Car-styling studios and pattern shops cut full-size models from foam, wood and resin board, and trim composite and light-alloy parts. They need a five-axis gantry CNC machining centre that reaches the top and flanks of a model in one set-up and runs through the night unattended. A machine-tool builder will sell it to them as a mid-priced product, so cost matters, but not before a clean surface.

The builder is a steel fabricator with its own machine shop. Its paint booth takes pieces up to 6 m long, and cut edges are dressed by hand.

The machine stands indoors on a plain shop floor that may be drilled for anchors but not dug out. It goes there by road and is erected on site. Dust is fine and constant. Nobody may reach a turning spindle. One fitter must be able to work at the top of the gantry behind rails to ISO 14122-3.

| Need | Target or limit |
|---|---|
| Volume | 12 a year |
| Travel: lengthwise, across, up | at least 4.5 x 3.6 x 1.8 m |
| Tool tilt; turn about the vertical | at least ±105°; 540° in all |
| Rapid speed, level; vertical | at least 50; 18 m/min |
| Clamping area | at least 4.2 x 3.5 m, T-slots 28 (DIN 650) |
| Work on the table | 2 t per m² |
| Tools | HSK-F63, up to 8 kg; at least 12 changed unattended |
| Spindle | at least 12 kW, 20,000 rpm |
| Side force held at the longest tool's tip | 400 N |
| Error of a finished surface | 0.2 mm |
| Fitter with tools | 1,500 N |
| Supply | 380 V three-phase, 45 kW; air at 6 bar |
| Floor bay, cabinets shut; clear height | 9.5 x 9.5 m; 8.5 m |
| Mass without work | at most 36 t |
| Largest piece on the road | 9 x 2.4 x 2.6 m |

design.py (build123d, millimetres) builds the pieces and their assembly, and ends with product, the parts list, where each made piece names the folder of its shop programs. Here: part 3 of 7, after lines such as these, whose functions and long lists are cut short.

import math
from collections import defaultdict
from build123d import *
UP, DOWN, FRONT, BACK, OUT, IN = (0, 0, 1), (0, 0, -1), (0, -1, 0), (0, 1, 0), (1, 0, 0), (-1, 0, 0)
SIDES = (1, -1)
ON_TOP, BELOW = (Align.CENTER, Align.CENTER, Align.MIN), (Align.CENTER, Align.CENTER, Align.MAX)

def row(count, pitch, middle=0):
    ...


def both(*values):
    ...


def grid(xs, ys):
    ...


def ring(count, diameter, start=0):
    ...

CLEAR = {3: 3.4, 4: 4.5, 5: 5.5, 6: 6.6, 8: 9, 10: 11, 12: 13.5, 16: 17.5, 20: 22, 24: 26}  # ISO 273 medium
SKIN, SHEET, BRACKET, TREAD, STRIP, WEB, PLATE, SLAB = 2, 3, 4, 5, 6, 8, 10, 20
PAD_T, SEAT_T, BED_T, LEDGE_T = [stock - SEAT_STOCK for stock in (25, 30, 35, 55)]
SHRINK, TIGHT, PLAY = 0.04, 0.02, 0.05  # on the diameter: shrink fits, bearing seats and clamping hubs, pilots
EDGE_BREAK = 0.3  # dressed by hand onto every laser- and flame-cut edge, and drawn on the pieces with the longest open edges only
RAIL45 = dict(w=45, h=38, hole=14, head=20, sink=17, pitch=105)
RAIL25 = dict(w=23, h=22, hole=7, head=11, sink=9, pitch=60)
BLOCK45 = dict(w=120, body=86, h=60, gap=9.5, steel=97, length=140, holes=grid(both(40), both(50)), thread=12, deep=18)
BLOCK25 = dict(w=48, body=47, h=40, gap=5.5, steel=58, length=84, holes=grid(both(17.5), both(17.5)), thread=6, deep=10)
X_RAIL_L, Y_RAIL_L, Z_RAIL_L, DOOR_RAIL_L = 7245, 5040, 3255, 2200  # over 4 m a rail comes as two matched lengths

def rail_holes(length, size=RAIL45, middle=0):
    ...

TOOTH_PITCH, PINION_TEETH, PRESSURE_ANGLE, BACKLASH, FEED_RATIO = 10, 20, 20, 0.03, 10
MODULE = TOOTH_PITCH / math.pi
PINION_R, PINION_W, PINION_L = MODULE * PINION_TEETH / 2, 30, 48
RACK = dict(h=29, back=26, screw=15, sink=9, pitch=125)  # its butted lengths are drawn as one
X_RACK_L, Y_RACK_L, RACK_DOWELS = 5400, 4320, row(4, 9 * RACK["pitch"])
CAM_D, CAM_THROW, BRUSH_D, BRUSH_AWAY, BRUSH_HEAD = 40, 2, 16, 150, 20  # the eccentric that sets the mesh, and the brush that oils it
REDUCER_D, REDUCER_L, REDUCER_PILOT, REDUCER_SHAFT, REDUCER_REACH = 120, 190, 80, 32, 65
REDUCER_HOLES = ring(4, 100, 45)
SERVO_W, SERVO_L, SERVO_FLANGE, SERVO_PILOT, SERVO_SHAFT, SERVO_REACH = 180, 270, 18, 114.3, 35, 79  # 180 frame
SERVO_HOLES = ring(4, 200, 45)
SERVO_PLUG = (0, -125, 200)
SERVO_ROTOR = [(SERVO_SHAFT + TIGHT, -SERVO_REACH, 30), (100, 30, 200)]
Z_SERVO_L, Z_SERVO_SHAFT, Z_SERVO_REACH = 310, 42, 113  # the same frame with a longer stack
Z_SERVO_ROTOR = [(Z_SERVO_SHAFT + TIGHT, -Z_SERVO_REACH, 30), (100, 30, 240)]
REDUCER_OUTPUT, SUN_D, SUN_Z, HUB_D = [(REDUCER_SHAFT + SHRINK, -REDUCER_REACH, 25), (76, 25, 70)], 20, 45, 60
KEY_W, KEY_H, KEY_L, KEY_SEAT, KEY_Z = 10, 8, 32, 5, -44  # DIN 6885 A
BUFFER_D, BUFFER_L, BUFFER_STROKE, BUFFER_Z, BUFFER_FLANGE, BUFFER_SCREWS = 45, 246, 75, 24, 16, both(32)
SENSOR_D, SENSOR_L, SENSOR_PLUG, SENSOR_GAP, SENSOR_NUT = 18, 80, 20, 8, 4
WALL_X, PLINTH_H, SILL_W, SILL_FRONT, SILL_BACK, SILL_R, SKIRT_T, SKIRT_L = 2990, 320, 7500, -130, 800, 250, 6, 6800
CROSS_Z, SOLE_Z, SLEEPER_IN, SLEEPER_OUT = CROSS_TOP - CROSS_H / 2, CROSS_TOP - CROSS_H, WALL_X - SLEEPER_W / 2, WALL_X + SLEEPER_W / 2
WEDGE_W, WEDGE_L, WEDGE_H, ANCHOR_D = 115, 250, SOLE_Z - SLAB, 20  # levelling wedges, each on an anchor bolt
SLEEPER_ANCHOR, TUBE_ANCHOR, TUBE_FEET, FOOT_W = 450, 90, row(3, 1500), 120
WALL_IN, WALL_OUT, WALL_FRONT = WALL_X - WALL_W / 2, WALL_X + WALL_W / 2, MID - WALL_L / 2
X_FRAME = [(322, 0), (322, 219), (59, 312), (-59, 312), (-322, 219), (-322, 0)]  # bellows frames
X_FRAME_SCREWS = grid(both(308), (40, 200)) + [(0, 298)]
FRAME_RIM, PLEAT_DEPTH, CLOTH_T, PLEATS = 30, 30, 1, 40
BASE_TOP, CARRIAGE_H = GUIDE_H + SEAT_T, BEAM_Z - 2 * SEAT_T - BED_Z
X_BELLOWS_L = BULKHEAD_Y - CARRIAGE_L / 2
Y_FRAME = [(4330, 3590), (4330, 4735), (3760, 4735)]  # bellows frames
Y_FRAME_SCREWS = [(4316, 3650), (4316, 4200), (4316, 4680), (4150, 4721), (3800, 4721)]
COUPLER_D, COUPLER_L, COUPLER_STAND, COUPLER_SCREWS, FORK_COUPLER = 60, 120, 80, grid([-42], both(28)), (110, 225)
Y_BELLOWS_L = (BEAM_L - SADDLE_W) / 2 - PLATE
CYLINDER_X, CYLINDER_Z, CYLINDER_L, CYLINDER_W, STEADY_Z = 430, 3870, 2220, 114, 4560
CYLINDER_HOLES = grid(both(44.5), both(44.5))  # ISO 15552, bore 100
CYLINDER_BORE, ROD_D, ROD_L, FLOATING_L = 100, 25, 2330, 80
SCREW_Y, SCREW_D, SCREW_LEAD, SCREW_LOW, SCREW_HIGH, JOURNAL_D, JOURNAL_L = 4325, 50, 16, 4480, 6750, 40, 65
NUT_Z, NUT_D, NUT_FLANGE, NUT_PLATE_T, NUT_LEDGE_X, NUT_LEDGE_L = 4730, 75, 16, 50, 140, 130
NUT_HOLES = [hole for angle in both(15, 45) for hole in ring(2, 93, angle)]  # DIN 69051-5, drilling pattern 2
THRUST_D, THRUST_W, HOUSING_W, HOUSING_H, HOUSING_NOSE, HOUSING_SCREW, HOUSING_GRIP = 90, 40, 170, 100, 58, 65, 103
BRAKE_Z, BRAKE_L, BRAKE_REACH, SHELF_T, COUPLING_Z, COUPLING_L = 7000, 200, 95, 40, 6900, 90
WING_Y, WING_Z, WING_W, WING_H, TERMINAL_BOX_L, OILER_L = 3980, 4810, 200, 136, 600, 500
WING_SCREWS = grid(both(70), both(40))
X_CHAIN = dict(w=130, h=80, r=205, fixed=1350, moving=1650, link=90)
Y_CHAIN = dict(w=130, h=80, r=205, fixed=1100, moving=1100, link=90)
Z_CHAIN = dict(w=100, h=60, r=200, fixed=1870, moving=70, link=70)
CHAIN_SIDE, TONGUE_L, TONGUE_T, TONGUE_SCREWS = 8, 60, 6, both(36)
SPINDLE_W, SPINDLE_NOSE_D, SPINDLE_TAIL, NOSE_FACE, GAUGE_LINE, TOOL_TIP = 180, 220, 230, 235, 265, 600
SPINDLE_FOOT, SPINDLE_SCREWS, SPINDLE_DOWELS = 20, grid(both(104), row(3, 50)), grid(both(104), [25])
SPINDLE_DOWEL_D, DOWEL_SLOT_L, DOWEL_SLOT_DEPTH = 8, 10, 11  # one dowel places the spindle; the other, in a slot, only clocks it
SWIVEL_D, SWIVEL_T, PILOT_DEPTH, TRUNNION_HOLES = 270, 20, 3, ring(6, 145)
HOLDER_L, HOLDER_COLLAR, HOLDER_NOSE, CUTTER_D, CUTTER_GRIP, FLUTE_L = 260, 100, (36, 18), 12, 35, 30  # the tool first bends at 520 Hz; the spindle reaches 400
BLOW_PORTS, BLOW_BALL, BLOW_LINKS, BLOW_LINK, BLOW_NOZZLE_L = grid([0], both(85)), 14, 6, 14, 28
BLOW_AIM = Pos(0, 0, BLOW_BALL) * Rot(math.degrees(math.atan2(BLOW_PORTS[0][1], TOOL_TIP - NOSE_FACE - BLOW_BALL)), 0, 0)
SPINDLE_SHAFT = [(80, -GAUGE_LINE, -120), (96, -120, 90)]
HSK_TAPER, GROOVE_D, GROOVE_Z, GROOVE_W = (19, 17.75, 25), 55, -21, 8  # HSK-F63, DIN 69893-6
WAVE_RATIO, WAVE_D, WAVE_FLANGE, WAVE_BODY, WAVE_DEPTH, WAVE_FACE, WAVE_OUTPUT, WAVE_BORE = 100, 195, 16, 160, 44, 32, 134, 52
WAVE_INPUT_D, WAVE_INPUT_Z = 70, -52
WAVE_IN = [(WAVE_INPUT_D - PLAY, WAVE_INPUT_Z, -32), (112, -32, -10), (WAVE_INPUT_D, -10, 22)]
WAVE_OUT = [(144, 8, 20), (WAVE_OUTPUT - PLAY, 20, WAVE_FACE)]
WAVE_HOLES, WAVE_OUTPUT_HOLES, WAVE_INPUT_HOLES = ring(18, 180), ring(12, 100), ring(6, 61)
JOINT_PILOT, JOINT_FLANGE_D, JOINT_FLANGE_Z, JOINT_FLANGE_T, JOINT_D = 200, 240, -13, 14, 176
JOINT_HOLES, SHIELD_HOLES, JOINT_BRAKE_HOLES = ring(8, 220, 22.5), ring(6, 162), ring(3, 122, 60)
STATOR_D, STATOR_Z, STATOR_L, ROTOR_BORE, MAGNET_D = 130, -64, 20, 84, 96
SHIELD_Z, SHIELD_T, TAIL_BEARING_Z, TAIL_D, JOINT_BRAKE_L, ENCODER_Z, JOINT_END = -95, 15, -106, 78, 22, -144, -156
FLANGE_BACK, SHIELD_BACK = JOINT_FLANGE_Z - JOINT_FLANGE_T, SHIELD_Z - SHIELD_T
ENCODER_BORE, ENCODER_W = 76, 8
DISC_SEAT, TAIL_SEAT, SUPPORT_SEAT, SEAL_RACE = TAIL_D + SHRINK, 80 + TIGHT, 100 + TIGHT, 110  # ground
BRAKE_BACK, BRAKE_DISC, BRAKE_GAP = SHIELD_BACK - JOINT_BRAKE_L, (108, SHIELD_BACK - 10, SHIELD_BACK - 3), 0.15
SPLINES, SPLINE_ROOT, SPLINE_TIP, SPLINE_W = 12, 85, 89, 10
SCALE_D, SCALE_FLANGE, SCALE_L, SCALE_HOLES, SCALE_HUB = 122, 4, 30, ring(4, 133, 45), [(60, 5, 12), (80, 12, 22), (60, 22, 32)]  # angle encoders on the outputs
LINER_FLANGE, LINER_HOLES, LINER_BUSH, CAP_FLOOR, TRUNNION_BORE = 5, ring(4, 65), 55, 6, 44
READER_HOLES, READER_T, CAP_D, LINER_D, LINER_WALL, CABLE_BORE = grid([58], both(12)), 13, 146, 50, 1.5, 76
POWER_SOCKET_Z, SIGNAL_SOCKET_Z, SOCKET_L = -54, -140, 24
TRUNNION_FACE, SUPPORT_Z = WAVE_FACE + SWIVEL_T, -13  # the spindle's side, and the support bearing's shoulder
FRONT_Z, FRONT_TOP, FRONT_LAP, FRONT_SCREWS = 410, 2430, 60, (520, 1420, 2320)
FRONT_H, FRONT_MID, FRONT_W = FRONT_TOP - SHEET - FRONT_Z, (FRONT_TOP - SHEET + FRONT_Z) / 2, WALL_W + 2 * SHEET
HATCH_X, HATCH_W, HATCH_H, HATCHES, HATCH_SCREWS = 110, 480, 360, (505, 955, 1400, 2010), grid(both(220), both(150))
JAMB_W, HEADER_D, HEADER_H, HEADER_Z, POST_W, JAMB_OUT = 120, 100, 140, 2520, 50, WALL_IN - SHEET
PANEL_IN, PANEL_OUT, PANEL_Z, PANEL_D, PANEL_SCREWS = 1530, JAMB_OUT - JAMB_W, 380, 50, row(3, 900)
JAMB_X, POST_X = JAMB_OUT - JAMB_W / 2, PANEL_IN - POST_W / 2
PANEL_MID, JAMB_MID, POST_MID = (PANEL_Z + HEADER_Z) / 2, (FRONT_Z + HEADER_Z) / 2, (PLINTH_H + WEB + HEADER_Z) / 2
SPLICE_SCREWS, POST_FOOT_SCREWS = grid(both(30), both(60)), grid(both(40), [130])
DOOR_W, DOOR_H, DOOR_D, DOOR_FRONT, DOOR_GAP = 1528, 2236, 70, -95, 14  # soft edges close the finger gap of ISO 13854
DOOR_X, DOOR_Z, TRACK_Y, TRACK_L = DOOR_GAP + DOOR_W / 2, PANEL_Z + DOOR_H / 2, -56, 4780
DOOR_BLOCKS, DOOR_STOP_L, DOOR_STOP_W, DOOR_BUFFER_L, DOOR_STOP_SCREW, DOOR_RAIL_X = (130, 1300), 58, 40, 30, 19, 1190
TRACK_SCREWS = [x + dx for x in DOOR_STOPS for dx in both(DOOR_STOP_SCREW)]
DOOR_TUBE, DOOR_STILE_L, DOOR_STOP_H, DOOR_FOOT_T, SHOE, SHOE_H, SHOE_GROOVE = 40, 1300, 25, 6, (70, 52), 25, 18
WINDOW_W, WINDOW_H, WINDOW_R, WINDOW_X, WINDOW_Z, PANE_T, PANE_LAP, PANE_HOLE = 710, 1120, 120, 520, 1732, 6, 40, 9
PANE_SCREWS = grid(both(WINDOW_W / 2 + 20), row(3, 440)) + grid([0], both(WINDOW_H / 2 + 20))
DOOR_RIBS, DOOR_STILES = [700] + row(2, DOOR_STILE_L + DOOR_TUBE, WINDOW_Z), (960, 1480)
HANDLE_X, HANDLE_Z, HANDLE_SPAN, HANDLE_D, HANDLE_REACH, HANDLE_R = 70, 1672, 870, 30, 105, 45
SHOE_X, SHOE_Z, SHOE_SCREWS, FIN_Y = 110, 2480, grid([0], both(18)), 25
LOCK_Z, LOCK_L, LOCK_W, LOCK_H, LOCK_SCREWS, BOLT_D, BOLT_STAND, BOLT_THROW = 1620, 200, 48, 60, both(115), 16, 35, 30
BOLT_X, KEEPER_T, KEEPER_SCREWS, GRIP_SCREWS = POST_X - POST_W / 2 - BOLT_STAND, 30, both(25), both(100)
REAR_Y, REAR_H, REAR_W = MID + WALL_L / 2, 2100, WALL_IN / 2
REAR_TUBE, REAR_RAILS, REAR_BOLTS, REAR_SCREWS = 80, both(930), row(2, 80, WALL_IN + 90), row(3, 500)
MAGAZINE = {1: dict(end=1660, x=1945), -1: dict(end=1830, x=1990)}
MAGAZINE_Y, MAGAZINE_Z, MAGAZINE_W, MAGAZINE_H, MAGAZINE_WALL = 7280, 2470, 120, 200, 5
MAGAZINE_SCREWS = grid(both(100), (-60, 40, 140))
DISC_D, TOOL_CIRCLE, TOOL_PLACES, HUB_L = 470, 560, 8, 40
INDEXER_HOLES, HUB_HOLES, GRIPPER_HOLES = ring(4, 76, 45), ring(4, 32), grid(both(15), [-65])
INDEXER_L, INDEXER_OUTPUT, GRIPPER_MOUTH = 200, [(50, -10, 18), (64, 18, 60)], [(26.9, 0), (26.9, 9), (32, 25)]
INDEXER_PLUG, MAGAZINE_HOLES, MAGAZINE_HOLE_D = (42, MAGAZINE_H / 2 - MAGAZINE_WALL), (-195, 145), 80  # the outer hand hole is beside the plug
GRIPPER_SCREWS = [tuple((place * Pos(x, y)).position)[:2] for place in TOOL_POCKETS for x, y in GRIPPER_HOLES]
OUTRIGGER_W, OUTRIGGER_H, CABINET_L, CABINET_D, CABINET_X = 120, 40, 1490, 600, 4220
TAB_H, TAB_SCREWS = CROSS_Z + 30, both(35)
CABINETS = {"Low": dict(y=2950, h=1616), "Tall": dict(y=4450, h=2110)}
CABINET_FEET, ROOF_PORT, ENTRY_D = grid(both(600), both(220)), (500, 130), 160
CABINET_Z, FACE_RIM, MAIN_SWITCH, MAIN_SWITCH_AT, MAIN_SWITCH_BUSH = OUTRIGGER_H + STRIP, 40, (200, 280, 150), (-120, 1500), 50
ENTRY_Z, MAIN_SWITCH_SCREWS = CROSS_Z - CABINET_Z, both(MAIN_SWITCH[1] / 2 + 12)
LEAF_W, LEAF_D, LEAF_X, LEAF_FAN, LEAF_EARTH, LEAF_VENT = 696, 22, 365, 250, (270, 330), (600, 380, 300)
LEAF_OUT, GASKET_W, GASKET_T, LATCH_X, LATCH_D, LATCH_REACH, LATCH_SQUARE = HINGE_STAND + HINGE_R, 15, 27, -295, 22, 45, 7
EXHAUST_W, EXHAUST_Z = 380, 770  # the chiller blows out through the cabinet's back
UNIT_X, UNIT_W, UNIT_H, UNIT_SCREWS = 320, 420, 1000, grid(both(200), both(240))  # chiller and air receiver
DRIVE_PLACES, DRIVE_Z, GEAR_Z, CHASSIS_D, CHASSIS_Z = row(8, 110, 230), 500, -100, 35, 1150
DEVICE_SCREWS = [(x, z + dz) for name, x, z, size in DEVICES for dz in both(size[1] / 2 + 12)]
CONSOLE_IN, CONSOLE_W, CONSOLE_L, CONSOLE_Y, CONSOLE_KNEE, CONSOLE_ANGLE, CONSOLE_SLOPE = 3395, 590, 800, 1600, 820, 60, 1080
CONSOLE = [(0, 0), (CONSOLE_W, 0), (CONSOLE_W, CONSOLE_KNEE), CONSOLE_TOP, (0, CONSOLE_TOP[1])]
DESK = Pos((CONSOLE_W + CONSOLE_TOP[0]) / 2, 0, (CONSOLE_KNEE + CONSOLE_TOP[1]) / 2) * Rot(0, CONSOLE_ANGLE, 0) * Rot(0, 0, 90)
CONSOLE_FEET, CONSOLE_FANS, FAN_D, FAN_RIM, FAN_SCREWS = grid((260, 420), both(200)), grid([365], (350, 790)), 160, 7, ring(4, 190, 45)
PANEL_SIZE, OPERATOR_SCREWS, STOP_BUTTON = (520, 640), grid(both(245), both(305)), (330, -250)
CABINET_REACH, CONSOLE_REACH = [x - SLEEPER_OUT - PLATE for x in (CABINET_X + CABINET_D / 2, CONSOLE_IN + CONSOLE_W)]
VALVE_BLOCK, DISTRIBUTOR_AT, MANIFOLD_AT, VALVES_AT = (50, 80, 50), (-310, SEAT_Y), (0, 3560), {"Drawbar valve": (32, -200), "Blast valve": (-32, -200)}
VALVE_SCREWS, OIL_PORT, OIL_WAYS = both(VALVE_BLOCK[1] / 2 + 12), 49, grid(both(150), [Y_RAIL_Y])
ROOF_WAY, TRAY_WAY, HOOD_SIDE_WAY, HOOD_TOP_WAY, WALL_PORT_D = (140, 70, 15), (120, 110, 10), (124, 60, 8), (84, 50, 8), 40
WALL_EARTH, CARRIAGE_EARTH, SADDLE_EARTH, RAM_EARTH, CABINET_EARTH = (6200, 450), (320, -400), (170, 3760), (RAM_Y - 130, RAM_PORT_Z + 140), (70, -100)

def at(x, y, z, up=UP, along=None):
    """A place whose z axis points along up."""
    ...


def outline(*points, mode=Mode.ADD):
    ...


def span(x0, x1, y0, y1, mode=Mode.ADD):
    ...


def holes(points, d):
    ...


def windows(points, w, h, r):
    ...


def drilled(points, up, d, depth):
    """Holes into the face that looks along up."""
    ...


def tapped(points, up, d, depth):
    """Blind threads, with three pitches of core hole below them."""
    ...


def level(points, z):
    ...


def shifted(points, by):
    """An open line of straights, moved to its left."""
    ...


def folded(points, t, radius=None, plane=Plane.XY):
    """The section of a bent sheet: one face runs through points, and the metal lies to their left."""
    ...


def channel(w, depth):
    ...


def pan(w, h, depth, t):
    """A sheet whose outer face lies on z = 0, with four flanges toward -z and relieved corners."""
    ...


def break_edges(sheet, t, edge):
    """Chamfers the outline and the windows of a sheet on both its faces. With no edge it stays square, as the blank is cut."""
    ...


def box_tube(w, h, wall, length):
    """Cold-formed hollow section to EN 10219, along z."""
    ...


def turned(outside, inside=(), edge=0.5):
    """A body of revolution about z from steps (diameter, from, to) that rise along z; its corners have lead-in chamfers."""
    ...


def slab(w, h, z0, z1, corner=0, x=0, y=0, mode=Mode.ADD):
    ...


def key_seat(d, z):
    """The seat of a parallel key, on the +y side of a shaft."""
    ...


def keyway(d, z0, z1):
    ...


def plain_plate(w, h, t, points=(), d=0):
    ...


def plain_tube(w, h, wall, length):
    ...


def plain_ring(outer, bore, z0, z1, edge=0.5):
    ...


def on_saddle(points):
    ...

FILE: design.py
def make_support_housing():
    with BuildPart() as housing:
        turned([(JOINT_FLANGE_D, FLANGE_BACK, JOINT_FLANGE_Z), (JOINT_PILOT - 3 * PLAY, JOINT_FLANGE_Z, 6)], [(125 + PLAY, FLANGE_BACK, SUPPORT_Z), (119, SUPPORT_Z, -6), (130, -6, 6)])
        drilled(level(JOINT_HOLES, FLANGE_BACK), DOWN, CLEAR[8], JOINT_FLANGE_T)
        tapped(level(SCALE_HOLES, FLANGE_BACK), DOWN, 3, 8)
    return housing.part


# ---------------------------------------------------------------- guards and doors

def wall_front(side):
    hatches = [(side * HATCH_X, z + HATCH_H / 2 - FRONT_MID) for z in HATCHES]
    with BuildPart() as front:
        extrude(folded(channel(FRONT_W, WALL_FRONT + FRONT_LAP), SHEET, plane=Plane.XZ), FRONT_H / 2, both=True)
        for x, y in hatches:
            slab(HATCH_W - 90, HATCH_H - 90, -SHEET, 0, corner=30, x=x, y=y, mode=Mode.SUBTRACT)
        drilled([(x + u, y + v, 0) for x, y in hatches for u, v in HATCH_SCREWS], UP, CLEAR[6], SHEET)
        drilled([(FRONT_W / 2, z - FRONT_MID, 20 - WALL_FRONT - FRONT_LAP) for z in FRONT_SCREWS], OUT, CLEAR[8], FRONT_W)
    return front.part


def make_right_wall_front():
    return wall_front(1)


def make_left_wall_front():
    return wall_front(-1)


def make_wall_front_lid():
    return plain_plate(FRONT_W, WALL_FRONT - 2, SHEET)


def make_hatch_strip():
    return plain_plate(40, FRONT_H - 40, STRIP, [(0, z + HATCH_H / 2 + v - FRONT_MID) for z in HATCHES for u, v in HATCH_SCREWS if u > 0], 6)


def make_hatch():
    with BuildPart() as hatch:
        extrude(folded([(-HATCH_H / 2, 22), (-HATCH_H / 2, 0), (HATCH_H / 2, 0)], SKIN, plane=Plane.YZ), HATCH_W / 2, both=True)
        drilled(level(HATCH_SCREWS, SKIN), UP, CLEAR[6], SKIN)
    return hatch.part


def make_jamb():
    with BuildPart() as jamb:
        box_tube(JAMB_W, HEADER_D, STRIP, HEADER_Z - FRONT_Z)
        drilled([(JAMB_W / 2, (PANEL_D - HEADER_D) / 2, PANEL_MID + z - JAMB_MID) for z in PANEL_SCREWS], OUT, 6, JAMB_W)
        drilled([(x, HEADER_D / 2, HEADER_Z + z - JAMB_MID) for x, z in SPLICE_SCREWS if z < 0], BACK, 6, STRIP)
    return jamb.part


def make_header():
    with BuildPart() as header:
        box_tube(HEADER_D, HEADER_H, STRIP, 2 * JAMB_OUT)
        drilled([(HEADER_D / 2, z - HEADER_H / 2, jamb + x) for jamb in both(JAMB_X) for x, z in SPLICE_SCREWS if z > 0], OUT, 6, STRIP)
    return header.part


def make_header_splice():
    return plain_plate(100, 170, BRACKET, SPLICE_SCREWS, CLEAR[6])


def make_door_post():
    with BuildPart() as post:
        box_tube(POST_W, POST_W, STRIP, HEADER_Z - PLINTH_H - WEB)
        drilled([(POST_W / 2, 0, PANEL_MID + z - POST_MID) for z in PANEL_SCREWS], OUT, 6, POST_W)
        drilled([(POST_W / 2, 0, LOCK_Z + z - POST_MID) for z in LOCK_SCREWS], OUT, 6, POST_W)
    return post.part


def make_post_foot():
    with BuildPart() as foot:
        with BuildSketch():
            span(-60, 60, -10, 150)
            holes(POST_FOOT_SCREWS, CLEAR[8])
        extrude(amount=WEB / 2, both=True)
    return foot.part


def make_guide_fin():
    return plain_plate(2400, 30, PLATE)


def guard_panel(w, h):
    with BuildPart() as panel:
        pan(w, h, PANEL_D, SKIN)
        drilled([(w / 2, z, -PANEL_D / 2) for z in PANEL_SCREWS], OUT, CLEAR[6], w)
    return panel.part


def make_fixed_panel():
    return guard_panel(PANEL_OUT - PANEL_IN, HEADER_Z - PANEL_Z - 4)


def make_rear_panel():
    with BuildPart() as panel:
        add(guard_panel(REAR_W, REAR_H))
        drilled(level(grid(REAR_SCREWS, REAR_RAILS), 0), UP, CLEAR[6], SKIN)
    return panel.part


def make_rear_rail():
    half = REAR_TUBE / 2
    with BuildPart() as rail:
        box_tube(REAR_TUBE, REAR_TUBE, STRIP, 2 * (REAR_BOLTS[-1] + half))
        drilled([(-half, 0, x + u) for x in row(4, REAR_W) for u in REAR_SCREWS], IN, 6, STRIP)
        drilled([(-half, 0, x) for x in both(*REAR_BOLTS)], IN, CLEAR[10], STRIP)
        drilled([(half, 0, x) for x in both(*REAR_BOLTS)], OUT, 22, STRIP)  # for the screw's head
    return rail.part


def make_door_track():
    return plain_plate(TRACK_L, 70, SLAB, grid(both(*rail_holes(DOOR_RAIL_L, RAIL25, DOOR_RAIL_X), *TRACK_SCREWS), [0]), 6)


def make_door_stop():
    return plain_plate(DOOR_STOP_L, DOOR_STOP_W, DOOR_STOP_H, grid(both(DOOR_STOP_SCREW), [0]), CLEAR[6])


def door_leaf(side):
    with BuildPart() as door:
        pan(DOOR_W, DOOR_H, DOOR_D, SKIN)
        slab(WINDOW_W, WINDOW_H, -SKIN, 0, WINDOW_R, side * (WINDOW_X - DOOR_X), WINDOW_Z - DOOR_Z, Mode.SUBTRACT)
        drilled([(side * (WINDOW_X - DOOR_X) + x, WINDOW_Z - DOOR_Z + z, 0) for x, z in PANE_SCREWS], UP, CLEAR[6], SKIN)
        drilled([(side * (HANDLE_X - DOOR_X), z - DOOR_Z, 0) for z in row(2, HANDLE_SPAN, HANDLE_Z)], UP, CLEAR[8], SKIN)
        drilled([(side * (x + u - DOOR_X), -DOOR_H / 2, DOOR_FRONT - TRACK_Y + v) for x in DOOR_BLOCKS for u, v in BLOCK25["holes"]], FRONT, CLEAR[6], SKIN)
    return door.part


def make_right_door():
    return door_leaf(1)


def make_left_door():
    return door_leaf(-1)


def make_door_rib():
    return plain_tube(DOOR_TUBE, DOOR_TUBE, SKIN, DOOR_W - 20)


def make_door_stile():
    return plain_tube(DOOR_TUBE, DOOR_TUBE, SKIN, DOOR_STILE_L)


def make_handle_strip():
    with BuildPart() as strip:
        with BuildSketch():
            Rectangle(60, DOOR_STILE_L)
            holes(grid([0], row(2, HANDLE_SPAN, HANDLE_Z - WINDOW_Z)), CLEAR[8])
            holes([(0, LOCK_Z + z - WINDOW_Z) for z in GRIP_SCREWS], 6)
        extrude(amount=STRIP / 2, both=True)
    return strip.part


def make_keeper_plate():
    return plain_plate(2 * (DOOR_STILES[1] - BOLT_X) + DOOR_TUBE, 80, PLATE, grid([0], KEEPER_SCREWS), 6)


def make_door_foot():
    return plain_plate(90, 54, DOOR_FOOT_T, BLOCK25["holes"], CLEAR[6])


def make_window_pane():
    with BuildPart() as pane:
        with BuildSketch():
            RectangleRounded(WINDOW_W + 2 * PANE_LAP, WINDOW_H + 2 * PANE_LAP, WINDOW_R + PANE_LAP)
            holes(PANE_SCREWS, PANE_HOLE)
        extrude(amount=PANE_T / 2, both=True)
    return pane.part


def make_window_frame():
    with BuildPart() as frame:
        with BuildSketch():
            RectangleRounded(WINDOW_W + 2 * PANE_LAP, WINDOW_H + 2 * PANE_LAP, WINDOW_R + PANE_LAP)
            windows([(0, 0)], WINDOW_W, WINDOW_H, WINDOW_R)
            holes(PANE_SCREWS, CLEAR[6])
        extrude(amount=SHEET / 2, both=True)
    return frame.part


def make_door_handle():
    half = HANDLE_SPAN / 2
    with BuildPart() as handle:
        with BuildLine():
            FilletPolyline((0, -half, 0), (0, -half, HANDLE_REACH), (0, half, HANDLE_REACH), (0, half, 0), radius=HANDLE_R)
        with BuildSketch():
            with Locations((0, -half)):
                Circle(HANDLE_D / 2)
        sweep()
        tapped([(0, y, 0) for y in both(half)], DOWN, 8, 17)
    return handle.part


def make_shoe_bracket():
    reach = FIN_Y - DOOR_FRONT - SKIN
    with BuildPart() as bracket:
        extrude(folded([(reach + SHOE[1] / 2, 0), (0, 0), (0, -45)], BRACKET), 40, both=True)
        drilled([(reach + y, 0, x) for x, y in SHOE_SCREWS], BACK, 4, BRACKET)
    return bracket.part


def make_guide_shoe():
    with BuildPart() as shoe:
        Box(*SHOE, SHOE_H, align=ON_TOP)
        slab(SHOE[0], PLATE + 1, SHOE_H - SHOE_GROOVE, SHOE_H, mode=Mode.SUBTRACT)
        drilled(level(SHOE_SCREWS, SHOE_H), UP, CLEAR[4], SHOE_H)
    return shoe.part


# ---------------------------------------------------------------- tool carousels

def magazine_arm(side):
    length = WALL_IN - PLATE - MAGAZINE[side]["end"]
    axis = MAGAZINE[side]["x"] - MAGAZINE[side]["end"] - length / 2
    with BuildPart() as arm:
        box_tube(MAGAZINE_W, MAGAZINE_H, MAGAZINE_WALL, length)
        drilled([(0, MAGAZINE_H / 2, axis)], BACK, 92, MAGAZINE_WALL)
        drilled([(0, -MAGAZINE_H / 2, axis)], FRONT, 56, MAGAZINE_WALL)
        drilled([(x, -MAGAZINE_H / 2, axis + z) for x, z in INDEXER_HOLES], FRONT, CLEAR[6], MAGAZINE_WALL)
        if side > 0:
            drilled([(MAGAZINE_W / 2, 0, axis + z) for z in MAGAZINE_HOLES], OUT, MAGAZINE_HOLE_D, MAGAZINE_W)
        else:  # at the back
            drilled([(-MAGAZINE_W / 2, 0, axis + MAGAZINE_HOLES[1])], IN, MAGAZINE_HOLE_D, MAGAZINE_WALL)
    return arm.part


def make_right_magazine_arm():
    return magazine_arm(1)


def make_left_magazine_arm():
    return magazine_arm(-1)


def make_magazine_flange():
    with BuildPart() as flange:
        with BuildSketch():
            span(-125, 125, -85, MAGAZINE_H + 12)
            holes(MAGAZINE_SCREWS, CLEAR[10])
            holes([(0, MAGAZINE_H / 2)], WALL_PORT_D + 14)
        extrude(amount=PLATE / 2, both=True)
    return flange.part


def make_carousel_disc():
    with BuildPart() as disc:
        with BuildSketch():
            Circle(DISC_D / 2)
            holes(HUB_HOLES, CLEAR[6])
            holes(GRIPPER_SCREWS, 6)
            holes(ring(TOOL_PLACES, 260, 22.5), 70)
        extrude(amount=PLATE / 2, both=True)
    return disc.part


def make_carousel_hub():
    with BuildPart() as hub:
        turned([(50, -HUB_L / 2, HUB_L / 2)])
        drilled(level(HUB_HOLES, HUB_L / 2), UP, CLEAR[6], HUB_L)
    return hub.part


# ---------------------------------------------------------------- cabinets and console

def outrigger(length, screws):
    with BuildPart() as tube:
        box_tube(OUTRIGGER_W, OUTRIGGER_H, STRIP, length)
        drilled([(0, OUTRIGGER_H / 2, x - SLEEPER_OUT - PLATE - length / 2) for x in screws], BACK, 6, STRIP)
    return tube.part


def make_outrigger_tab():
    return plain_plate(OUTRIGGER_W, TAB_H, PLATE, grid(TAB_SCREWS, [CROSS_Z - TAB_H / 2]), CLEAR[10])


def make_cabinet_outrigger():
    return outrigger(CABINET_REACH, {CABINET_X + y for x, y in CABINET_FEET})


def make_console_outrigger():
    return outrigger(CONSOLE_REACH, {CONSOLE_IN + x for x, y in CONSOLE_FEET})


def cabinet_shell(h, main_switch):
    x, y = CABINET_L / 2, CABINET_D / 2
    with BuildPart() as shell:
        extrude(folded([(x, -y), (x, y), (-x, y), (-x, -y)], SHEET), h / 2, both=True)
        drilled([(0, y, ENTRY_Z - h / 2)], BACK, ENTRY_D, SHEET)  # cable entry
        if main_switch:
            u, z = MAIN_SWITCH_AT
            drilled([(-x, u, z - h / 2)], IN, MAIN_SWITCH_BUSH + 1, SHEET)
            drilled([(-x, u, z + dz - h / 2) for dz in MAIN_SWITCH_SCREWS], IN, CLEAR[5], SHEET)
        else:  # the chiller's exhaust
            with BuildSketch(Plane.XZ.offset(-y)):
                with Locations(*grid(row(22, 16, UNIT_X), row(2, 185, EXHAUST_Z - h / 2))):
                    RectangleRounded(8, 170, 3)
            extrude(amount=SHEET, mode=Mode.SUBTRACT)
    return shell.part


def make_low_cabinet():
    return cabinet_shell(CABINETS["Low"]["h"], main_switch=False)


def make_tall_cabinet():
    return cabinet_shell(CABINETS["Tall"]["h"], main_switch=True)


def make_cabinet_floor():
    with BuildPart() as floor:
        with BuildSketch():
            RectangleRounded(CABINET_L, CABINET_D, 2.5 * SHEET)
            holes(CABINET_FEET, CLEAR[6])
            holes([CABINET_EARTH] + [(unit + x, y) for unit in both(UNIT_X) for x, y in UNIT_SCREWS], 6)
            holes([(x, y + v) for x, y in VALVES_AT.values() for v in VALVE_SCREWS], 5)
        extrude(amount=STRIP / 2, both=True)
    return floor.part


def cabinet_roof(cable_way):
    with BuildPart() as roof:
        with BuildSketch():
            RectangleRounded(CABINET_L, CABINET_D, 2.5 * SHEET)
            if cable_way:
                windows([ROOF_PORT], *ROOF_WAY)
        extrude(amount=SHEET / 2, both=True)
    return roof.part


def make_low_roof():
    return cabinet_roof(cable_way=False)


def make_tall_roof():
    return cabinet_roof(cable_way=True)


def face_frame(h):
    with BuildPart() as frame:
        with BuildSketch():
            Rectangle(CABINET_L - 2 * SHEET, h)
            windows(grid(both(LEAF_X), [0]), 2 * (LEAF_X - FACE_RIM), h - 2 * FACE_RIM, 20)
        extrude(amount=STRIP / 2, both=True)
    return frame.part


def make_low_face_frame():
    return face_frame(CABINETS["Low"]["h"])


def make_tall_face_frame():
    return face_frame(CABINETS["Tall"]["h"])


def cabinet_leaf(h, edge):
    with BuildPart() as leaf:
        pan(LEAF_W, h - 2 * LEAF_X + LEAF_W, LEAF_D, SKIN)
        with BuildSketch():
            with Locations(*grid(row(20, 30), row(2, 190, LEAF_VENT[2] - h / 2))):
                RectangleRounded(8, 160, 3)
        extrude(amount=-SKIN, mode=Mode.SUBTRACT)
        break_edges(leaf, SKIN, edge)
        fan = h / 2 - LEAF_FAN
        for points, d in (([(0, fan)], FAN_D), ([(x, fan + y) for x, y in FAN_SCREWS], CLEAR[5]), ([LEAF_EARTH], CLEAR[6]), ([(LATCH_X, 0)], LATCH_D + 0.5)):
            drilled(level(points, 0), UP, d, SKIN)
    return leaf.part


def make_low_leaf(edge=EDGE_BREAK):
    return cabinet_leaf(CABINETS["Low"]["h"], edge)


def make_tall_leaf(edge=EDGE_BREAK):
    return cabinet_leaf(CABINETS["Tall"]["h"], edge)


def make_chassis():
    with BuildPart() as chassis:
        extrude(folded(channel(1400, CHASSIS_D), TREAD, plane=Plane.XZ), 750, both=True)
        drilled(level(DEVICE_SCREWS, 0), UP, 5, TREAD)
    return chassis.part


def make_console_shell():
    with BuildPart() as shell:
        extrude(folded(CONSOLE, SHEET, plane=Plane.XZ), CONSOLE_L / 2 - SHEET, both=True)
        drilled(level(CONSOLE_FEET, SHEET), UP, CLEAR[6], SHEET)
        with BuildSketch(Plane(DESK)):
            RectangleRounded(PANEL_SIZE[0] - 60, PANEL_SIZE[1] - 60, 8)
            with Locations(*OPERATOR_SCREWS):
                Circle(CLEAR[5] / 2)
            with Locations(STOP_BUTTON):
                Circle(11.25)  # IEC 60947-5-1, 22 mm
        extrude(amount=-SHEET, mode=Mode.SUBTRACT)
    return shell.part


def make_console_strip():
    return plain_plate(28, PANEL_SIZE[1], STRIP, [(0, y) for x, y in OPERATOR_SCREWS if x > 0], 5)


def make_console_side():
    with BuildPart() as side:
        with BuildSketch() as shape:
            outline(*CONSOLE)
            fillet(shape.vertices().filter_by_position(Axis.X, 1, CONSOLE_W), 2.5 * SHEET)
            holes(CONSOLE_FANS, FAN_D)
            holes([(x + u, z + v) for x, z in CONSOLE_FANS for u, v in FAN_SCREWS], CLEAR[5])
        extrude(amount=SHEET / 2, both=True)
    return side.part


# ---------------------------------------------------------------- bought: guides and feed drives

def rail_section(size, play=0):
    half, h = size["w"] / 2 + play, size["h"]
    flank = [(half, 0), (half, 0.3 * h), (half - 0.12 * h, 0.42 * h), (half - 0.12 * h, 0.6 * h), (half, 0.72 * h), (half, h + play)]
    return flank + [(-y, z) for y, z in flank[::-1]]


def profile_rail(size, length):
    with BuildPart() as rail:
        with BuildSketch(Plane.YZ):
            outline(*rail_section(size))
        extrude(amount=length / 2, both=True)
        with Locations(*[(x, 0, size["h"]) for x in rail_holes(length, size)]):
            CounterBoreHole(size["hole"] / 2, size["head"] / 2, size["sink"])
    return rail.part


def make_x_rail():
    return profile_rail(RAIL45, X_RAIL_L)


def make_y_rail():
    return profile_rail(RAIL45, Y_RAIL_L)


def make_z_rail():
    return profile_rail(RAIL45, Z_RAIL_L)


def make_door_rail():
    return profile_rail(RAIL25, DOOR_RAIL_L)


def runner(size, rail):
    with BuildPart() as block:
        slab(size["length"], size["body"], size["gap"], size["h"] - 2)
        slab(size["steel"], size["w"], size["h"] - size["deep"] - 4, size["h"])
        with BuildSketch(Plane.YZ):
            outline(*rail_section(rail, PLAY))
        extrude(amount=size["length"], both=True, mode=Mode.SUBTRACT)
        drilled(level(size["holes"], size["h"]), UP, size["thread"], size["deep"])
    return block.part


def make_guide_block():
    return runner(BLOCK45, RAIL45)


def make_door_block():
    return runner(BLOCK25, RAIL25)


def rack(length):
    """Its pitch line is the x axis, and its teeth look toward -y."""
    slope, half = math.tan(math.radians(PRESSURE_ANGLE)), TOOTH_PITCH / 4 + BACKLASH / 2
    gap = [(-half - MODULE * slope, -MODULE), (1.25 * MODULE * slope - half, 1.25 * MODULE)]
    gap += [(-x, y) for x, y in gap[::-1]]
    with BuildPart() as bar:
        with BuildSketch():
            teeth = [(middle + x, y) for middle in row(length // TOOTH_PITCH - 1, TOOTH_PITCH) for x, y in gap]
            outline((-length / 2, RACK["back"]), (-length / 2, -MODULE), *teeth, (length / 2, -MODULE), (length / 2, RACK["back"]))
        extrude(amount=RACK["h"])
        with Locations(*[(x, RACK["screw"], RACK["h"]) for x in rail_holes(length, RACK)]):
            CounterBoreHole(CLEAR[8] / 2, 7.5, RACK["sink"])
        drilled([(x, RACK["screw"], RACK["h"]) for x in RACK_DOWELS], UP, 10, RACK["h"])
    return bar.part


def make_x_rack():
    return rack(X_RACK_L)


def make_y_rack():
    return rack(Y_RACK_L)


def make_pinion():
    base = PINION_R * math.cos(math.radians(PRESSURE_ANGLE))

    def involute(r):
        return math.tan(math.acos(base / r)) - math.acos(base / r)

    def flank(r, side):
        angle = math.pi / 2 / PINION_TEETH + involute(PINION_R) - involute(r)
        return r * math.cos(angle), side * r * math.sin(angle)

    with BuildSketch() as tooth:
        with BuildLine():
            for side in SIDES:
                ThreePointArc(*[flank(r, side) for r in (base, PINION_R, PINION_R + MODULE)])
            Line(*[flank(PINION_R + MODULE, side) for side in SIDES])
            Polyline(flank(base, 1), (0, 0), flank(base, -1))
        make_face()
    with BuildPart() as pinion:
        with BuildSketch():
            Circle(PINION_R - 1.25 * MODULE)
            with PolarLocations(0, PINION_TEETH):
                add(tooth.sketch)
        extrude(amount=PINION_W)
        Cylinder(25, PINION_L, align=ON_TOP)
        Hole(REDUCER_SHAFT / 2)
        keyway(REDUCER_SHAFT, 0, PINION_L)
    return pinion.part


def make_key():
    with BuildPart() as key:
        with BuildSketch(Plane.XZ):
            SlotOverall(KEY_L, KEY_W, rotation=90)
        extrude(amount=-KEY_H)
    return key.part


def hollow(*steps):
    """The room for a unit's moving part, from that part's steps (diameter, from, to)."""
    for d, z0, z1 in steps:
        drilled([(0, 0, z1 + PLAY)], UP, d + 2 * PLAY, z1 - z0 + 2 * PLAY)


def revolved(outside, inside=()):
    with BuildPart() as part:
        turned(outside, inside)
    return part.part


def motor_seat(z, shaft=SERVO_SHAFT, reach=SERVO_REACH):
    """The face that takes a 180 frame servo motor."""
    drilled([(0, 0, z)], UP, SERVO_PILOT, 5)
    drilled(level(SERVO_HOLES, z), UP, 12, 26)
    hollow((HUB_D, z - reach - 6, z - 10), (shaft + 4, z - 10, z))


def make_reducer_case():
    with BuildPart() as case:
        turned([(REDUCER_PILOT - PLAY, -10, 0), (REDUCER_D, 0, REDUCER_L - 60)])
        slab(SERVO_W, SERVO_W, REDUCER_L - 60, REDUCER_L, corner=14)
        drilled(level(REDUCER_HOLES, 0), DOWN, 8, 18)
        hollow(*REDUCER_OUTPUT, (SUN_D, 0, REDUCER_L))
        motor_seat(REDUCER_L)
    return case.part


def make_reducer_output():
    with BuildPart() as shaft:
        turned(REDUCER_OUTPUT)
        key_seat(REDUCER_SHAFT, KEY_Z)
        hollow((SUN_D, SUN_Z, REDUCER_L))
    return shaft.part


def motor_hub(d, z0, face, bore=SERVO_SHAFT, reach=SERVO_REACH):
    """A shaft whose upper end is the clamping hub for the motor."""
    with BuildPart() as shaft:
        turned([(d, z0, face - reach - 6), (HUB_D, face - reach - 6, face - 10)])
        drilled([(0, 0, face)], UP, bore, reach + 1)
    return shaft.part


def make_reducer_input():
    return motor_hub(SUN_D, SUN_Z, REDUCER_L)


def make_servo_stator(length=SERVO_L, rotor=SERVO_ROTOR):
    with BuildPart() as motor:
        slab(SERVO_W, SERVO_W, 0, SERVO_FLANGE, corner=14)
        with BuildSketch():
            Rectangle(SERVO_W, SERVO_W)
            windows(grid(both(SERVO_W / 2), both(SERVO_W / 2)), 70, 70, 14)
        extrude(amount=length - 36)
        turned([(SERVO_PILOT - PLAY, -3, 0), (130, 0, length)])
        slab(70, 40, SERVO_PLUG[2] - 30, SERVO_PLUG[2] + 30, corner=6, y=SERVO_PLUG[1] + 20)
        drilled(level(SERVO_HOLES, 0), DOWN, CLEAR[12], SERVO_FLANGE)
        hollow(*rotor)
    return motor.part


def make_servo_rotor():
    return revolved(SERVO_ROTOR)


def make_z_servo_stator():
    return make_servo_stator(Z_SERVO_L, Z_SERVO_ROTOR)


def make_z_servo_rotor():
    return revolved(Z_SERVO_ROTOR)


def make_safety_brake_case():
    with BuildPart() as case:
        slab(SERVO_W - 4, SERVO_W - 4, 0, BRAKE_L, corner=14)
        turned([(REDUCER_PILOT - PLAY, -10, 10)])
        drilled(level(REDUCER_HOLES, 0), DOWN, 8, 18)
        hollow((REDUCER_SHAFT, -10, BRAKE_L))
        motor_seat(BRAKE_L, Z_SERVO_SHAFT, Z_SERVO_REACH)
    return case.part


def make_safety_brake_shaft():
    return motor_hub(REDUCER_SHAFT, -BRAKE_REACH, BRAKE_L, Z_SERVO_SHAFT, Z_SERVO_REACH)


def make_coupling():
    end = COUPLING_L / 2
    return revolved([(95, -end, -10), (84, -10, 10), (95, 10, end)], [(REDUCER_SHAFT - TIGHT, -end, end)])


def make_ball_screw():
    length = SCREW_HIGH - SCREW_LOW
    return revolved([(JOURNAL_D, -JOURNAL_L, 0), (SCREW_D, 0, length), (JOURNAL_D, length, length + JOURNAL_L), (REDUCER_SHAFT, length + JOURNAL_L, COUPLING_Z - 5 - SCREW_LOW)])


def make_ball_nut():
    with BuildPart() as nut:
        turned([(NUT_D - PLAY, -102, 0), (110, 0, NUT_FLANGE)], [(SCREW_D + 2 * PLAY, -102, NUT_FLANGE)])
        drilled(level(NUT_HOLES, NUT_FLANGE), UP, CLEAR[10], NUT_FLANGE)
    return nut.part


def ball_bearing(bore, outer, width):
    """Its seals lie a little below the faces of its rings."""
    with BuildPart() as bearing:
        turned([(outer, 0, width)], [(bore, 0, width)])
        for z in (0, width):
            with BuildSketch(Plane.XY.offset(z)):
                Circle((3 * outer + bore) / 8)
                Circle((outer + 3 * bore) / 8, mode=Mode.SUBTRACT)
            extrude(amount=0.5, both=True, mode=Mode.SUBTRACT)
    return bearing.part


def make_thrust_bearing():
    return ball_bearing(JOURNAL_D, THRUST_D, THRUST_W)


def make_lock_nut():
    with BuildPart() as nut:
        turned([(52, 0, 2), (58, 2, 22)], [(JOURNAL_D, 0, 22)])
        drilled(level(ring(4, 50), 22), UP, 4, 8)
    return nut.part


def make_upper_screw_buffer():
    return revolved([(72, -82, -66), (85, -66, 0)], [(SCREW_D + 4, -82, 0)])


def make_lower_screw_buffer():
    return plain_ring(72, SCREW_D + 4, -26, 0)


def make_buffer():
    body, tip = BUFFER_L - BUFFER_STROKE - 15, BUFFER_L - 15
    with BuildPart() as buffer:
        turned([(BUFFER_D, 0, body), (16, body, tip), (35, tip, BUFFER_L)])
        slab(82, BUFFER_D + 1, 0, BUFFER_FLANGE, corner=4)
        drilled([(x, 0, BUFFER_FLANGE) for x in BUFFER_SCREWS], UP, CLEAR[8], BUFFER_FLANGE)
    return buffer.part


def make_oil_brush():
    with BuildPart() as brush:
        turned([(12, RACK["h"] - BASE_TOP, -SEAT_T), (BRUSH_D, -SEAT_T, 0), (10, 0, BRUSH_HEAD)])
        with BuildSketch():
            RegularPolygon(11, 6, major_radius=False)
        extrude(amount=8)
    return brush.part

def make_levelling_wedge():  # the anchor bolt's length in the foundation is left off
    with BuildPart() as wedge:
        slab(WEDGE_W, WEDGE_L, 0, WEDGE_H, corner=8, y=-TUBE_ANCHOR / 2)
        turned([(ANCHOR_D, 0, SOLE_Z + 30)])
        with BuildSketch(Plane(at(0, (WEDGE_L - TUBE_ANCHOR) / 2, WEDGE_H / 2, BACK))):
            RegularPolygon(12, 6, major_radius=False)
        extrude(amount=20)
    return wedge.part


def make_limit_switch():
    return revolved([(SENSOR_D, 0, SENSOR_L), (14, SENSOR_L, SENSOR_L + SENSOR_PLUG)])


def make_switch_nut():
    with BuildPart() as nut:
        with BuildSketch():
            RegularPolygon(12, 6, major_radius=False)
            holes([(0, 0)], SENSOR_D)
        extrude(amount=SENSOR_NUT)
    return nut.part


def make_cylinder_barrel():
    with BuildPart() as barrel:
        Cylinder(CYLINDER_BORE / 2 + 3, CYLINDER_L, align=ON_TOP)
        with Locations(*CYLINDER_HOLES):
            Cylinder(5, CYLINDER_L, align=ON_TOP)  # tie rods
        for z in (0, CYLINDER_L - 50):
            slab(CYLINDER_W, CYLINDER_W, z, z + 50, corner=12)
        turned([(55, -38, 10)])
        drilled(level(CYLINDER_HOLES, 0), DOWN, 10, 18)
        hollow((ROD_D, -38, 50), (CYLINDER_BORE, 50, CYLINDER_L - 50))
    return barrel.part


def make_cylinder_rod():
    return revolved([(20, -30, 0), (ROD_D, 0, ROD_L), (CYLINDER_BORE, ROD_L, ROD_L + 40)])


def make_floating_joint():
    with BuildPart() as joint:
        turned([(20, -28, 0), (52, 0, FLOATING_L - 35)])
        with BuildSketch():
            RegularPolygon(16, 6, major_radius=False)
        extrude(amount=FLOATING_L)
        drilled([(0, 0, FLOATING_L)], UP, 20, 34)
    return joint.part


def make_oiler():
    with BuildPart() as pump:
        slab(WING_W, WING_H, 0, STRIP, corner=8)
        slab(110, WING_H, 0, OILER_L, corner=12)
        drilled(level(WING_SCREWS, STRIP), UP, CLEAR[8], STRIP)
    return pump.part


# ---------------------------------------------------------------- bought: bellows and cable chains

def bellows(edge, screws, length):
    """Pleated cloth between two steel frames, along z."""
    def band(outer, inner):
        outline(*shifted(edge, outer), *shifted(edge, inner)[::-1])

    with BuildPart() as cover:
        for k, z in enumerate(row(2 * PLEATS + 1, (length - 2 * SKIN) / (2 * PLEATS))):
            with BuildSketch(Plane.XY.offset(z)):
                fold = FRAME_RIM + PLEAT_DEPTH * (1 - k % 2)
                band(fold, fold + CLOTH_T)
        loft(ruled=True)
        for z in (-length / 2, length / 2 - SKIN):
            with BuildSketch(Plane.XY.offset(z)):
                band(0, FRAME_RIM + PLEAT_DEPTH + 3)
                holes(screws, CLEAR[6])
            extrude(amount=SKIN)
    return cover.part


def make_x_bellows():
    return bellows(X_FRAME, X_FRAME_SCREWS, X_BELLOWS_L)


def make_y_bellows():
    return bellows(on_saddle(Y_FRAME), on_saddle(Y_FRAME_SCREWS), Y_BELLOWS_L)


def cable_chain(size, fixed_tongue, moving_tongue):
    """It leaves its fixed end at the origin along +x, turns toward +y and comes back. A tongue lies on the outer (1) or inner (-1) face."""
    w, h, r = size["w"], size["h"], size["r"]
    end = size["fixed"] - size["moving"]

    def band(half):
        with BuildSketch() as shape:
            with BuildLine():
                for y in both(half):
                    Line((0, y), (size["fixed"], y))
                    ThreePointArc((size["fixed"], y), (size["fixed"] + r - y, r), (size["fixed"], 2 * r - y))
                    Line((size["fixed"], 2 * r - y), (end, 2 * r - y))
                Line((0, -half), (0, half))
                Line((end, 2 * r - half), (end, 2 * r + half))
            make_face()
        return shape.sketch

    links = [Pos(x, 0) for x in range(size["link"], size["fixed"], size["link"])]
    links += [Pos(x, 2 * r) for x in range(end + size["link"], size["fixed"], size["link"])]
    count = round(math.pi * r / size["link"])
    links += [Pos(size["fixed"], r) * Rot(0, 0, angle) * Pos(0, -r) for angle in row(count, 180 / count, 90)]
    with BuildPart() as chain:
        extrude(band(h / 2), w / 2, both=True)
        with BuildSketch():
            add(band(h / 2 - TONGUE_T))
            with Locations(*links):
                Rectangle(0.4 * size["link"], h + 20)
        extrude(amount=w / 2 - CHAIN_SIDE, both=True, mode=Mode.SUBTRACT)
        for x, y in ((0, -fixed_tongue * (h - TONGUE_T) / 2), (end, 2 * r + moving_tongue * (h - TONGUE_T) / 2)):
            slab(TONGUE_L, TONGUE_T, -w / 2, w / 2, x=x - TONGUE_L / 2, y=y)
            drilled([(x - TONGUE_L / 2, y + TONGUE_T / 2, z) for z in TONGUE_SCREWS], BACK, CLEAR[6], TONGUE_T)
    return chain.part


def make_x_chain():
    return cable_chain(X_CHAIN, 1, -1)


def make_y_chain():
    return cable_chain(Y_CHAIN, 1, -1)


def make_z_chain():
    return cable_chain(Z_CHAIN, 1, -1)


# ---------------------------------------------------------------- bought: head

def make_wave_case():
    with BuildPart() as case:
        turned([(WAVE_BODY - PLAY, -WAVE_DEPTH, 0), (WAVE_D, 0, WAVE_FLANGE), (WAVE_BODY, WAVE_FLANGE, WAVE_FACE - 5)])
        hollow(*WAVE_OUT, *WAVE_IN, (WAVE_INPUT_D, 0, WAVE_FACE))
        drilled(level(WAVE_HOLES, WAVE_FLANGE), UP, CLEAR[6], WAVE_FLANGE)
    return case.part


def make_wave_output():
    with BuildPart() as flange:
        turned(WAVE_OUT, [(WAVE_BORE, WAVE_OUT[0][1], WAVE_FACE)])
        hollow(WAVE_IN[-1])
        drilled(level(WAVE_OUTPUT_HOLES, WAVE_FACE), UP, 8, 13)
        drilled(level(LINER_HOLES, WAVE_FACE), UP, 3, 9)
    return flange.part


def make_wave_generator():
    with BuildPart() as generator:
        turned(WAVE_IN, [(WAVE_BORE, WAVE_INPUT_Z, WAVE_IN[-1][2])])
        drilled(level(WAVE_INPUT_HOLES, WAVE_INPUT_Z), DOWN, 4, 12)
    return generator.part


def make_joint_stator():
    low = STATOR_Z - STATOR_L
    return revolved([(122, low - 7, low), (STATOR_D, low, STATOR_Z), (122, STATOR_Z, STATOR_Z + 7)], [(MAGNET_D + 1.4, low - 7, STATOR_Z + 7)])


def make_joint_rotor():
    return plain_ring(MAGNET_D, ROTOR_BORE, STATOR_Z - STATOR_L, STATOR_Z)


def make_tail_bearing():
    return ball_bearing(80, 100, 10)


def make_support_bearing():
    return ball_bearing(100, 125, 13)


def make_shaft_seal():  # its jacket and its lip at their free sizes
    return revolved([(130.4, 0, 12)], [(118, 0, 9), (SEAL_RACE - 2, 9, 12)])


def make_joint_brake():
    d, z0, z1 = BRAKE_DISC
    with BuildPart() as brake:
        turned([(134, BRAKE_BACK, SHIELD_BACK)], [(SPLINE_TIP + 3, BRAKE_BACK, SHIELD_BACK)])
        drilled([(0, 0, z1 + BRAKE_GAP)], UP, d + 1, z1 - z0 + 2 * BRAKE_GAP)
        drilled(level(JOINT_BRAKE_HOLES, SHIELD_BACK), UP, CLEAR[4], JOINT_BRAKE_L)
        drilled(level(READER_HOLES, BRAKE_BACK), DOWN, 3, 9)
    return brake.part


def brake_spline(play=0):
    with BuildSketch() as shape:
        with PolarLocations(0, SPLINES // 2, angular_range=180):
            Rectangle(SPLINE_TIP + 2, SPLINE_W + 2 * play)
        Circle(SPLINE_TIP / 2 + play, mode=Mode.INTERSECT)
        Circle(SPLINE_ROOT / 2 + play)
    return shape.sketch


def make_brake_hub():
    with BuildPart() as hub:
        with BuildSketch(Plane.XY.offset(TAIL_BEARING_Z - 1)):
            add(brake_spline())
            holes([(0, 0)], TAIL_D)
        extrude(amount=-16)
    return hub.part


def make_brake_disc():  # floats on the hub's splines
    d, z0, z1 = BRAKE_DISC
    with BuildPart() as disc:
        with BuildSketch(Plane.XY.offset(z0)):
            Circle(d / 2)
            add(brake_spline(TIGHT), mode=Mode.SUBTRACT)
        extrude(amount=z1 - z0)
    return disc.part


def make_angle_encoder():
    with BuildPart() as case:
        turned([(CAP_D - 4, 0, SCALE_FLANGE), (SCALE_D, SCALE_FLANGE, SCALE_L)], [(112, 0, SCALE_FLANGE), (LINER_D + 4, SCALE_FLANGE, SCALE_L)])
        hollow(*SCALE_HUB)
        drilled(level(SCALE_HOLES, SCALE_FLANGE), UP, CLEAR[3], SCALE_FLANGE)
    return case.part


def make_angle_encoder_hub():
    return revolved(SCALE_HUB, [(LINER_D - TIGHT, SCALE_HUB[0][1], SCALE_HUB[-1][2])])


def make_liner_bush():
    return plain_ring(LINER_BUSH + SHRINK, LINER_D + 2 * PLAY, JOINT_END, JOINT_END + CAP_FLOOR)


def make_liner_mouth():
    return revolved([(LINER_D + 8, -3, 6)], [(LINER_D, -3, 0), (LINER_D - 5, 0, 6)])


def make_encoder_ring():
    return plain_ring(96, ENCODER_BORE, ENCODER_Z, ENCODER_Z + ENCODER_W)


def make_encoder_head():
    with BuildPart() as head:
        slab(15, 34, BRAKE_BACK - READER_T, BRAKE_BACK, corner=2, x=56)
        drilled(level(READER_HOLES, BRAKE_BACK), UP, CLEAR[3], READER_T)
    return head.part


def make_socket():
    with BuildPart() as socket:
        turned([(12, -7, 0), (14, 0, SOCKET_L)])
        with BuildSketch():
            RegularPolygon(8.5, 6, major_radius=False)
        extrude(amount=4)
    return socket.part


def make_spindle_case():
    half = SPINDLE_W / 2
    with BuildPart() as case:
        slab(SPINDLE_W, SPINDLE_W, -140, 100, corner=6)
        slab(SPINDLE_NOSE_D, SPINDLE_W, 100, SPINDLE_TAIL, corner=20)
        slab(236, SPINDLE_FOOT, -66, 66, y=SPINDLE_FOOT / 2 - half)
        turned([(SPINDLE_NOSE_D, -NOSE_FACE, -140)], edge=12)
        hollow(*SPINDLE_SHAFT)
        drilled([(x, -half, -z) for x, z in SPINDLE_SCREWS], FRONT, CLEAR[10], SPINDLE_FOOT)
        drilled([(x, -half, -z) for x, z in SPINDLE_DOWELS], FRONT, SPINDLE_DOWEL_D, SPINDLE_FOOT)
        drilled([(x, half, z) for x, z in TRUNNION_HOLES], BACK, 8, 18)
        drilled([(0, half, 0)], BACK, 90, PILOT_DEPTH + 1)
        drilled(level(BLOW_PORTS, -NOSE_FACE), DOWN, 10, 12)
    return case.part


def make_spindle_shaft():
    with BuildPart() as shaft:
        turned(SPINDLE_SHAFT)
        with Locations((0, 0, -GAUGE_LINE)):
            Cone(*HSK_TAPER, align=ON_TOP, mode=Mode.SUBTRACT)
    return shaft.part


def make_tool_holder():
    with BuildPart() as holder:
        turned([(53, -HOLDER_COLLAR, -26), (63, -26, GROOVE_Z), (GROOVE_D, GROOVE_Z, GROOVE_Z + GROOVE_W), (63, GROOVE_Z + GROOVE_W, 0)])
        Cone(*HSK_TAPER, align=ON_TOP)
        with Locations(at(0, 0, -HOLDER_COLLAR, DOWN)):
            Cone(HOLDER_NOSE[0] / 2, HOLDER_NOSE[1] / 2, HOLDER_L - HOLDER_COLLAR, align=ON_TOP)
        drilled([(0, 0, -HOLDER_L)], DOWN, CUTTER_D - TIGHT, CUTTER_GRIP)
    return holder.part


def make_cutter():
    length = TOOL_TIP - GAUGE_LINE - HOLDER_L + CUTTER_GRIP
    with BuildPart() as cutter:
        Cylinder(CUTTER_D / 2, length, align=BELOW)
        fillet(cutter.edges().sort_by(Axis.Z)[0], 3)
        for side in SIDES:
            slab(CUTTER_D / 2, CUTTER_D / 2, -length, FLUTE_L - length, x=side * (CUTTER_D / 4 + 1.5), y=side * (CUTTER_D / 4 + 0.5), mode=Mode.SUBTRACT)
    return cutter.part


def make_blow_hose():
    with BuildPart() as hose:
        with BuildSketch(Plane(BLOW_AIM * Location(Plane.XZ))):
            links = [(r, k * BLOW_LINK + z) for k in range(BLOW_LINKS) for r, z in ((5, 0), (8, 4), (8, 8))]
            outline((0, 0), *links, (5, BLOW_LINKS * BLOW_LINK), (0, BLOW_LINKS * BLOW_LINK))
        revolve(axis=Axis(BLOW_AIM))
        turned([(10, -8, 0), (13, 0, BLOW_BALL + 3)])
        with BuildSketch():
            RegularPolygon(8, 6, major_radius=False)
        extrude(amount=6)
    return hose.part


def make_blow_nozzle():
    with BuildPart() as nozzle:
        Cone(8, 3, BLOW_NOZZLE_L, align=ON_TOP)
        Hole(1.5)
    return nozzle.part


def make_multi_coupler():
    with BuildPart() as coupler:
        slab(70, 80, 0, STRIP, corner=6, x=-18)
        slab(PLATE, 60, 0, COUPLER_STAND)
        with Locations(facing(0, 0, COUPLER_STAND)):
            Cylinder(COUPLER_D / 2 - 4, COUPLER_L)
            Cylinder(COUPLER_D / 2, 30)  # the ring that locks its halves
        drilled(level(COUPLER_SCREWS, STRIP), UP, CLEAR[6], STRIP)
    return coupler.part


def make_tool_gripper():
    with BuildPart() as fork:
        slab(80, 104, 0, GROOVE_W, corner=8, y=-28)
        Hole(GROOVE_D / 2)
        with BuildSketch():
            outline(*[(s * x, y) for s, points in ((1, GRIPPER_MOUTH), (-1, GRIPPER_MOUTH[::-1])) for x, y in points])
            span(-2, 2, -52, 0)
            with Locations(*GRIPPER_HOLES):
                Circle(CLEAR[6] / 2)
        extrude(amount=GROOVE_W, mode=Mode.SUBTRACT)
    return fork.part


def make_indexer_case():
    with BuildPart() as case:
        turned([(90, 0, INDEXER_L)])
        slab(90, 30, INDEXER_PLUG[1] - 25, INDEXER_PLUG[1] + 25, y=35, mode=Mode.SUBTRACT)  # the socket is sunk within the case's diameter
        with Locations(at(0, *INDEXER_PLUG, BACK)):
            Cylinder(10, 25, align=BELOW)
        hollow(*INDEXER_OUTPUT)
        drilled(level(INDEXER_HOLES, 0), DOWN, 6, 14)
    return case.part


def make_indexer_output():
    with BuildPart() as flange:
        turned(INDEXER_OUTPUT)
        drilled(level(HUB_HOLES, INDEXER_OUTPUT[0][1]), DOWN, 6, 13)
    return flange.part


# ---------------------------------------------------------------- bought: electrics, services and the work

def device(w, h, depth):
    """A cased unit with a lug above and below, and a terminal strip on its face."""
    with BuildPart() as unit:
        slab(w, h, 0, depth - 10, corner=3)
        slab(30, h + 44, 0, SHEET, corner=4)
        slab(0.6 * w, 0.8 * h, 0, depth)
        drilled([(0, y, SHEET) for y in both(h / 2 + 12)], UP, CLEAR[5], SHEET)
    return unit.part


def make_main_switch():
    with BuildPart() as switch:
        add(device(*MAIN_SWITCH))
        turned([(MAIN_SWITCH_BUSH, -12, 10)])
        slab(20, 90, MAIN_SWITCH[2], MAIN_SWITCH[2] + 35, corner=8)
    return switch.part


def make_oil_distributor():
    return device(*VALVE_BLOCK)


def make_air_manifold():
    return device(*VALVE_BLOCK)


def make_drawbar_valve():
    return device(*VALVE_BLOCK)


def make_blast_valve():
    return device(*VALVE_BLOCK)


def unit_base():
    slab(440, 520, 0, SHEET, corner=10)
    drilled(level(UNIT_SCREWS, SHEET), UP, CLEAR[6], SHEET)


def make_chiller():
    with BuildPart() as chiller:
        unit_base()
        slab(UNIT_W, 440, 0, UNIT_H, corner=15)
        slab(EXHAUST_W, CABINET_D / 2 - SHEET, EXHAUST_Z - EXHAUST_W / 2, EXHAUST_Z + EXHAUST_W / 2, y=(CABINET_D / 2 - SHEET) / 2)
        slab(EXHAUST_W - 4, 70, EXHAUST_Z - EXHAUST_W / 2 + 2, EXHAUST_Z + EXHAUST_W / 2 - 2, y=CABINET_D / 2 - 35, mode=Mode.SUBTRACT)
    return chiller.part
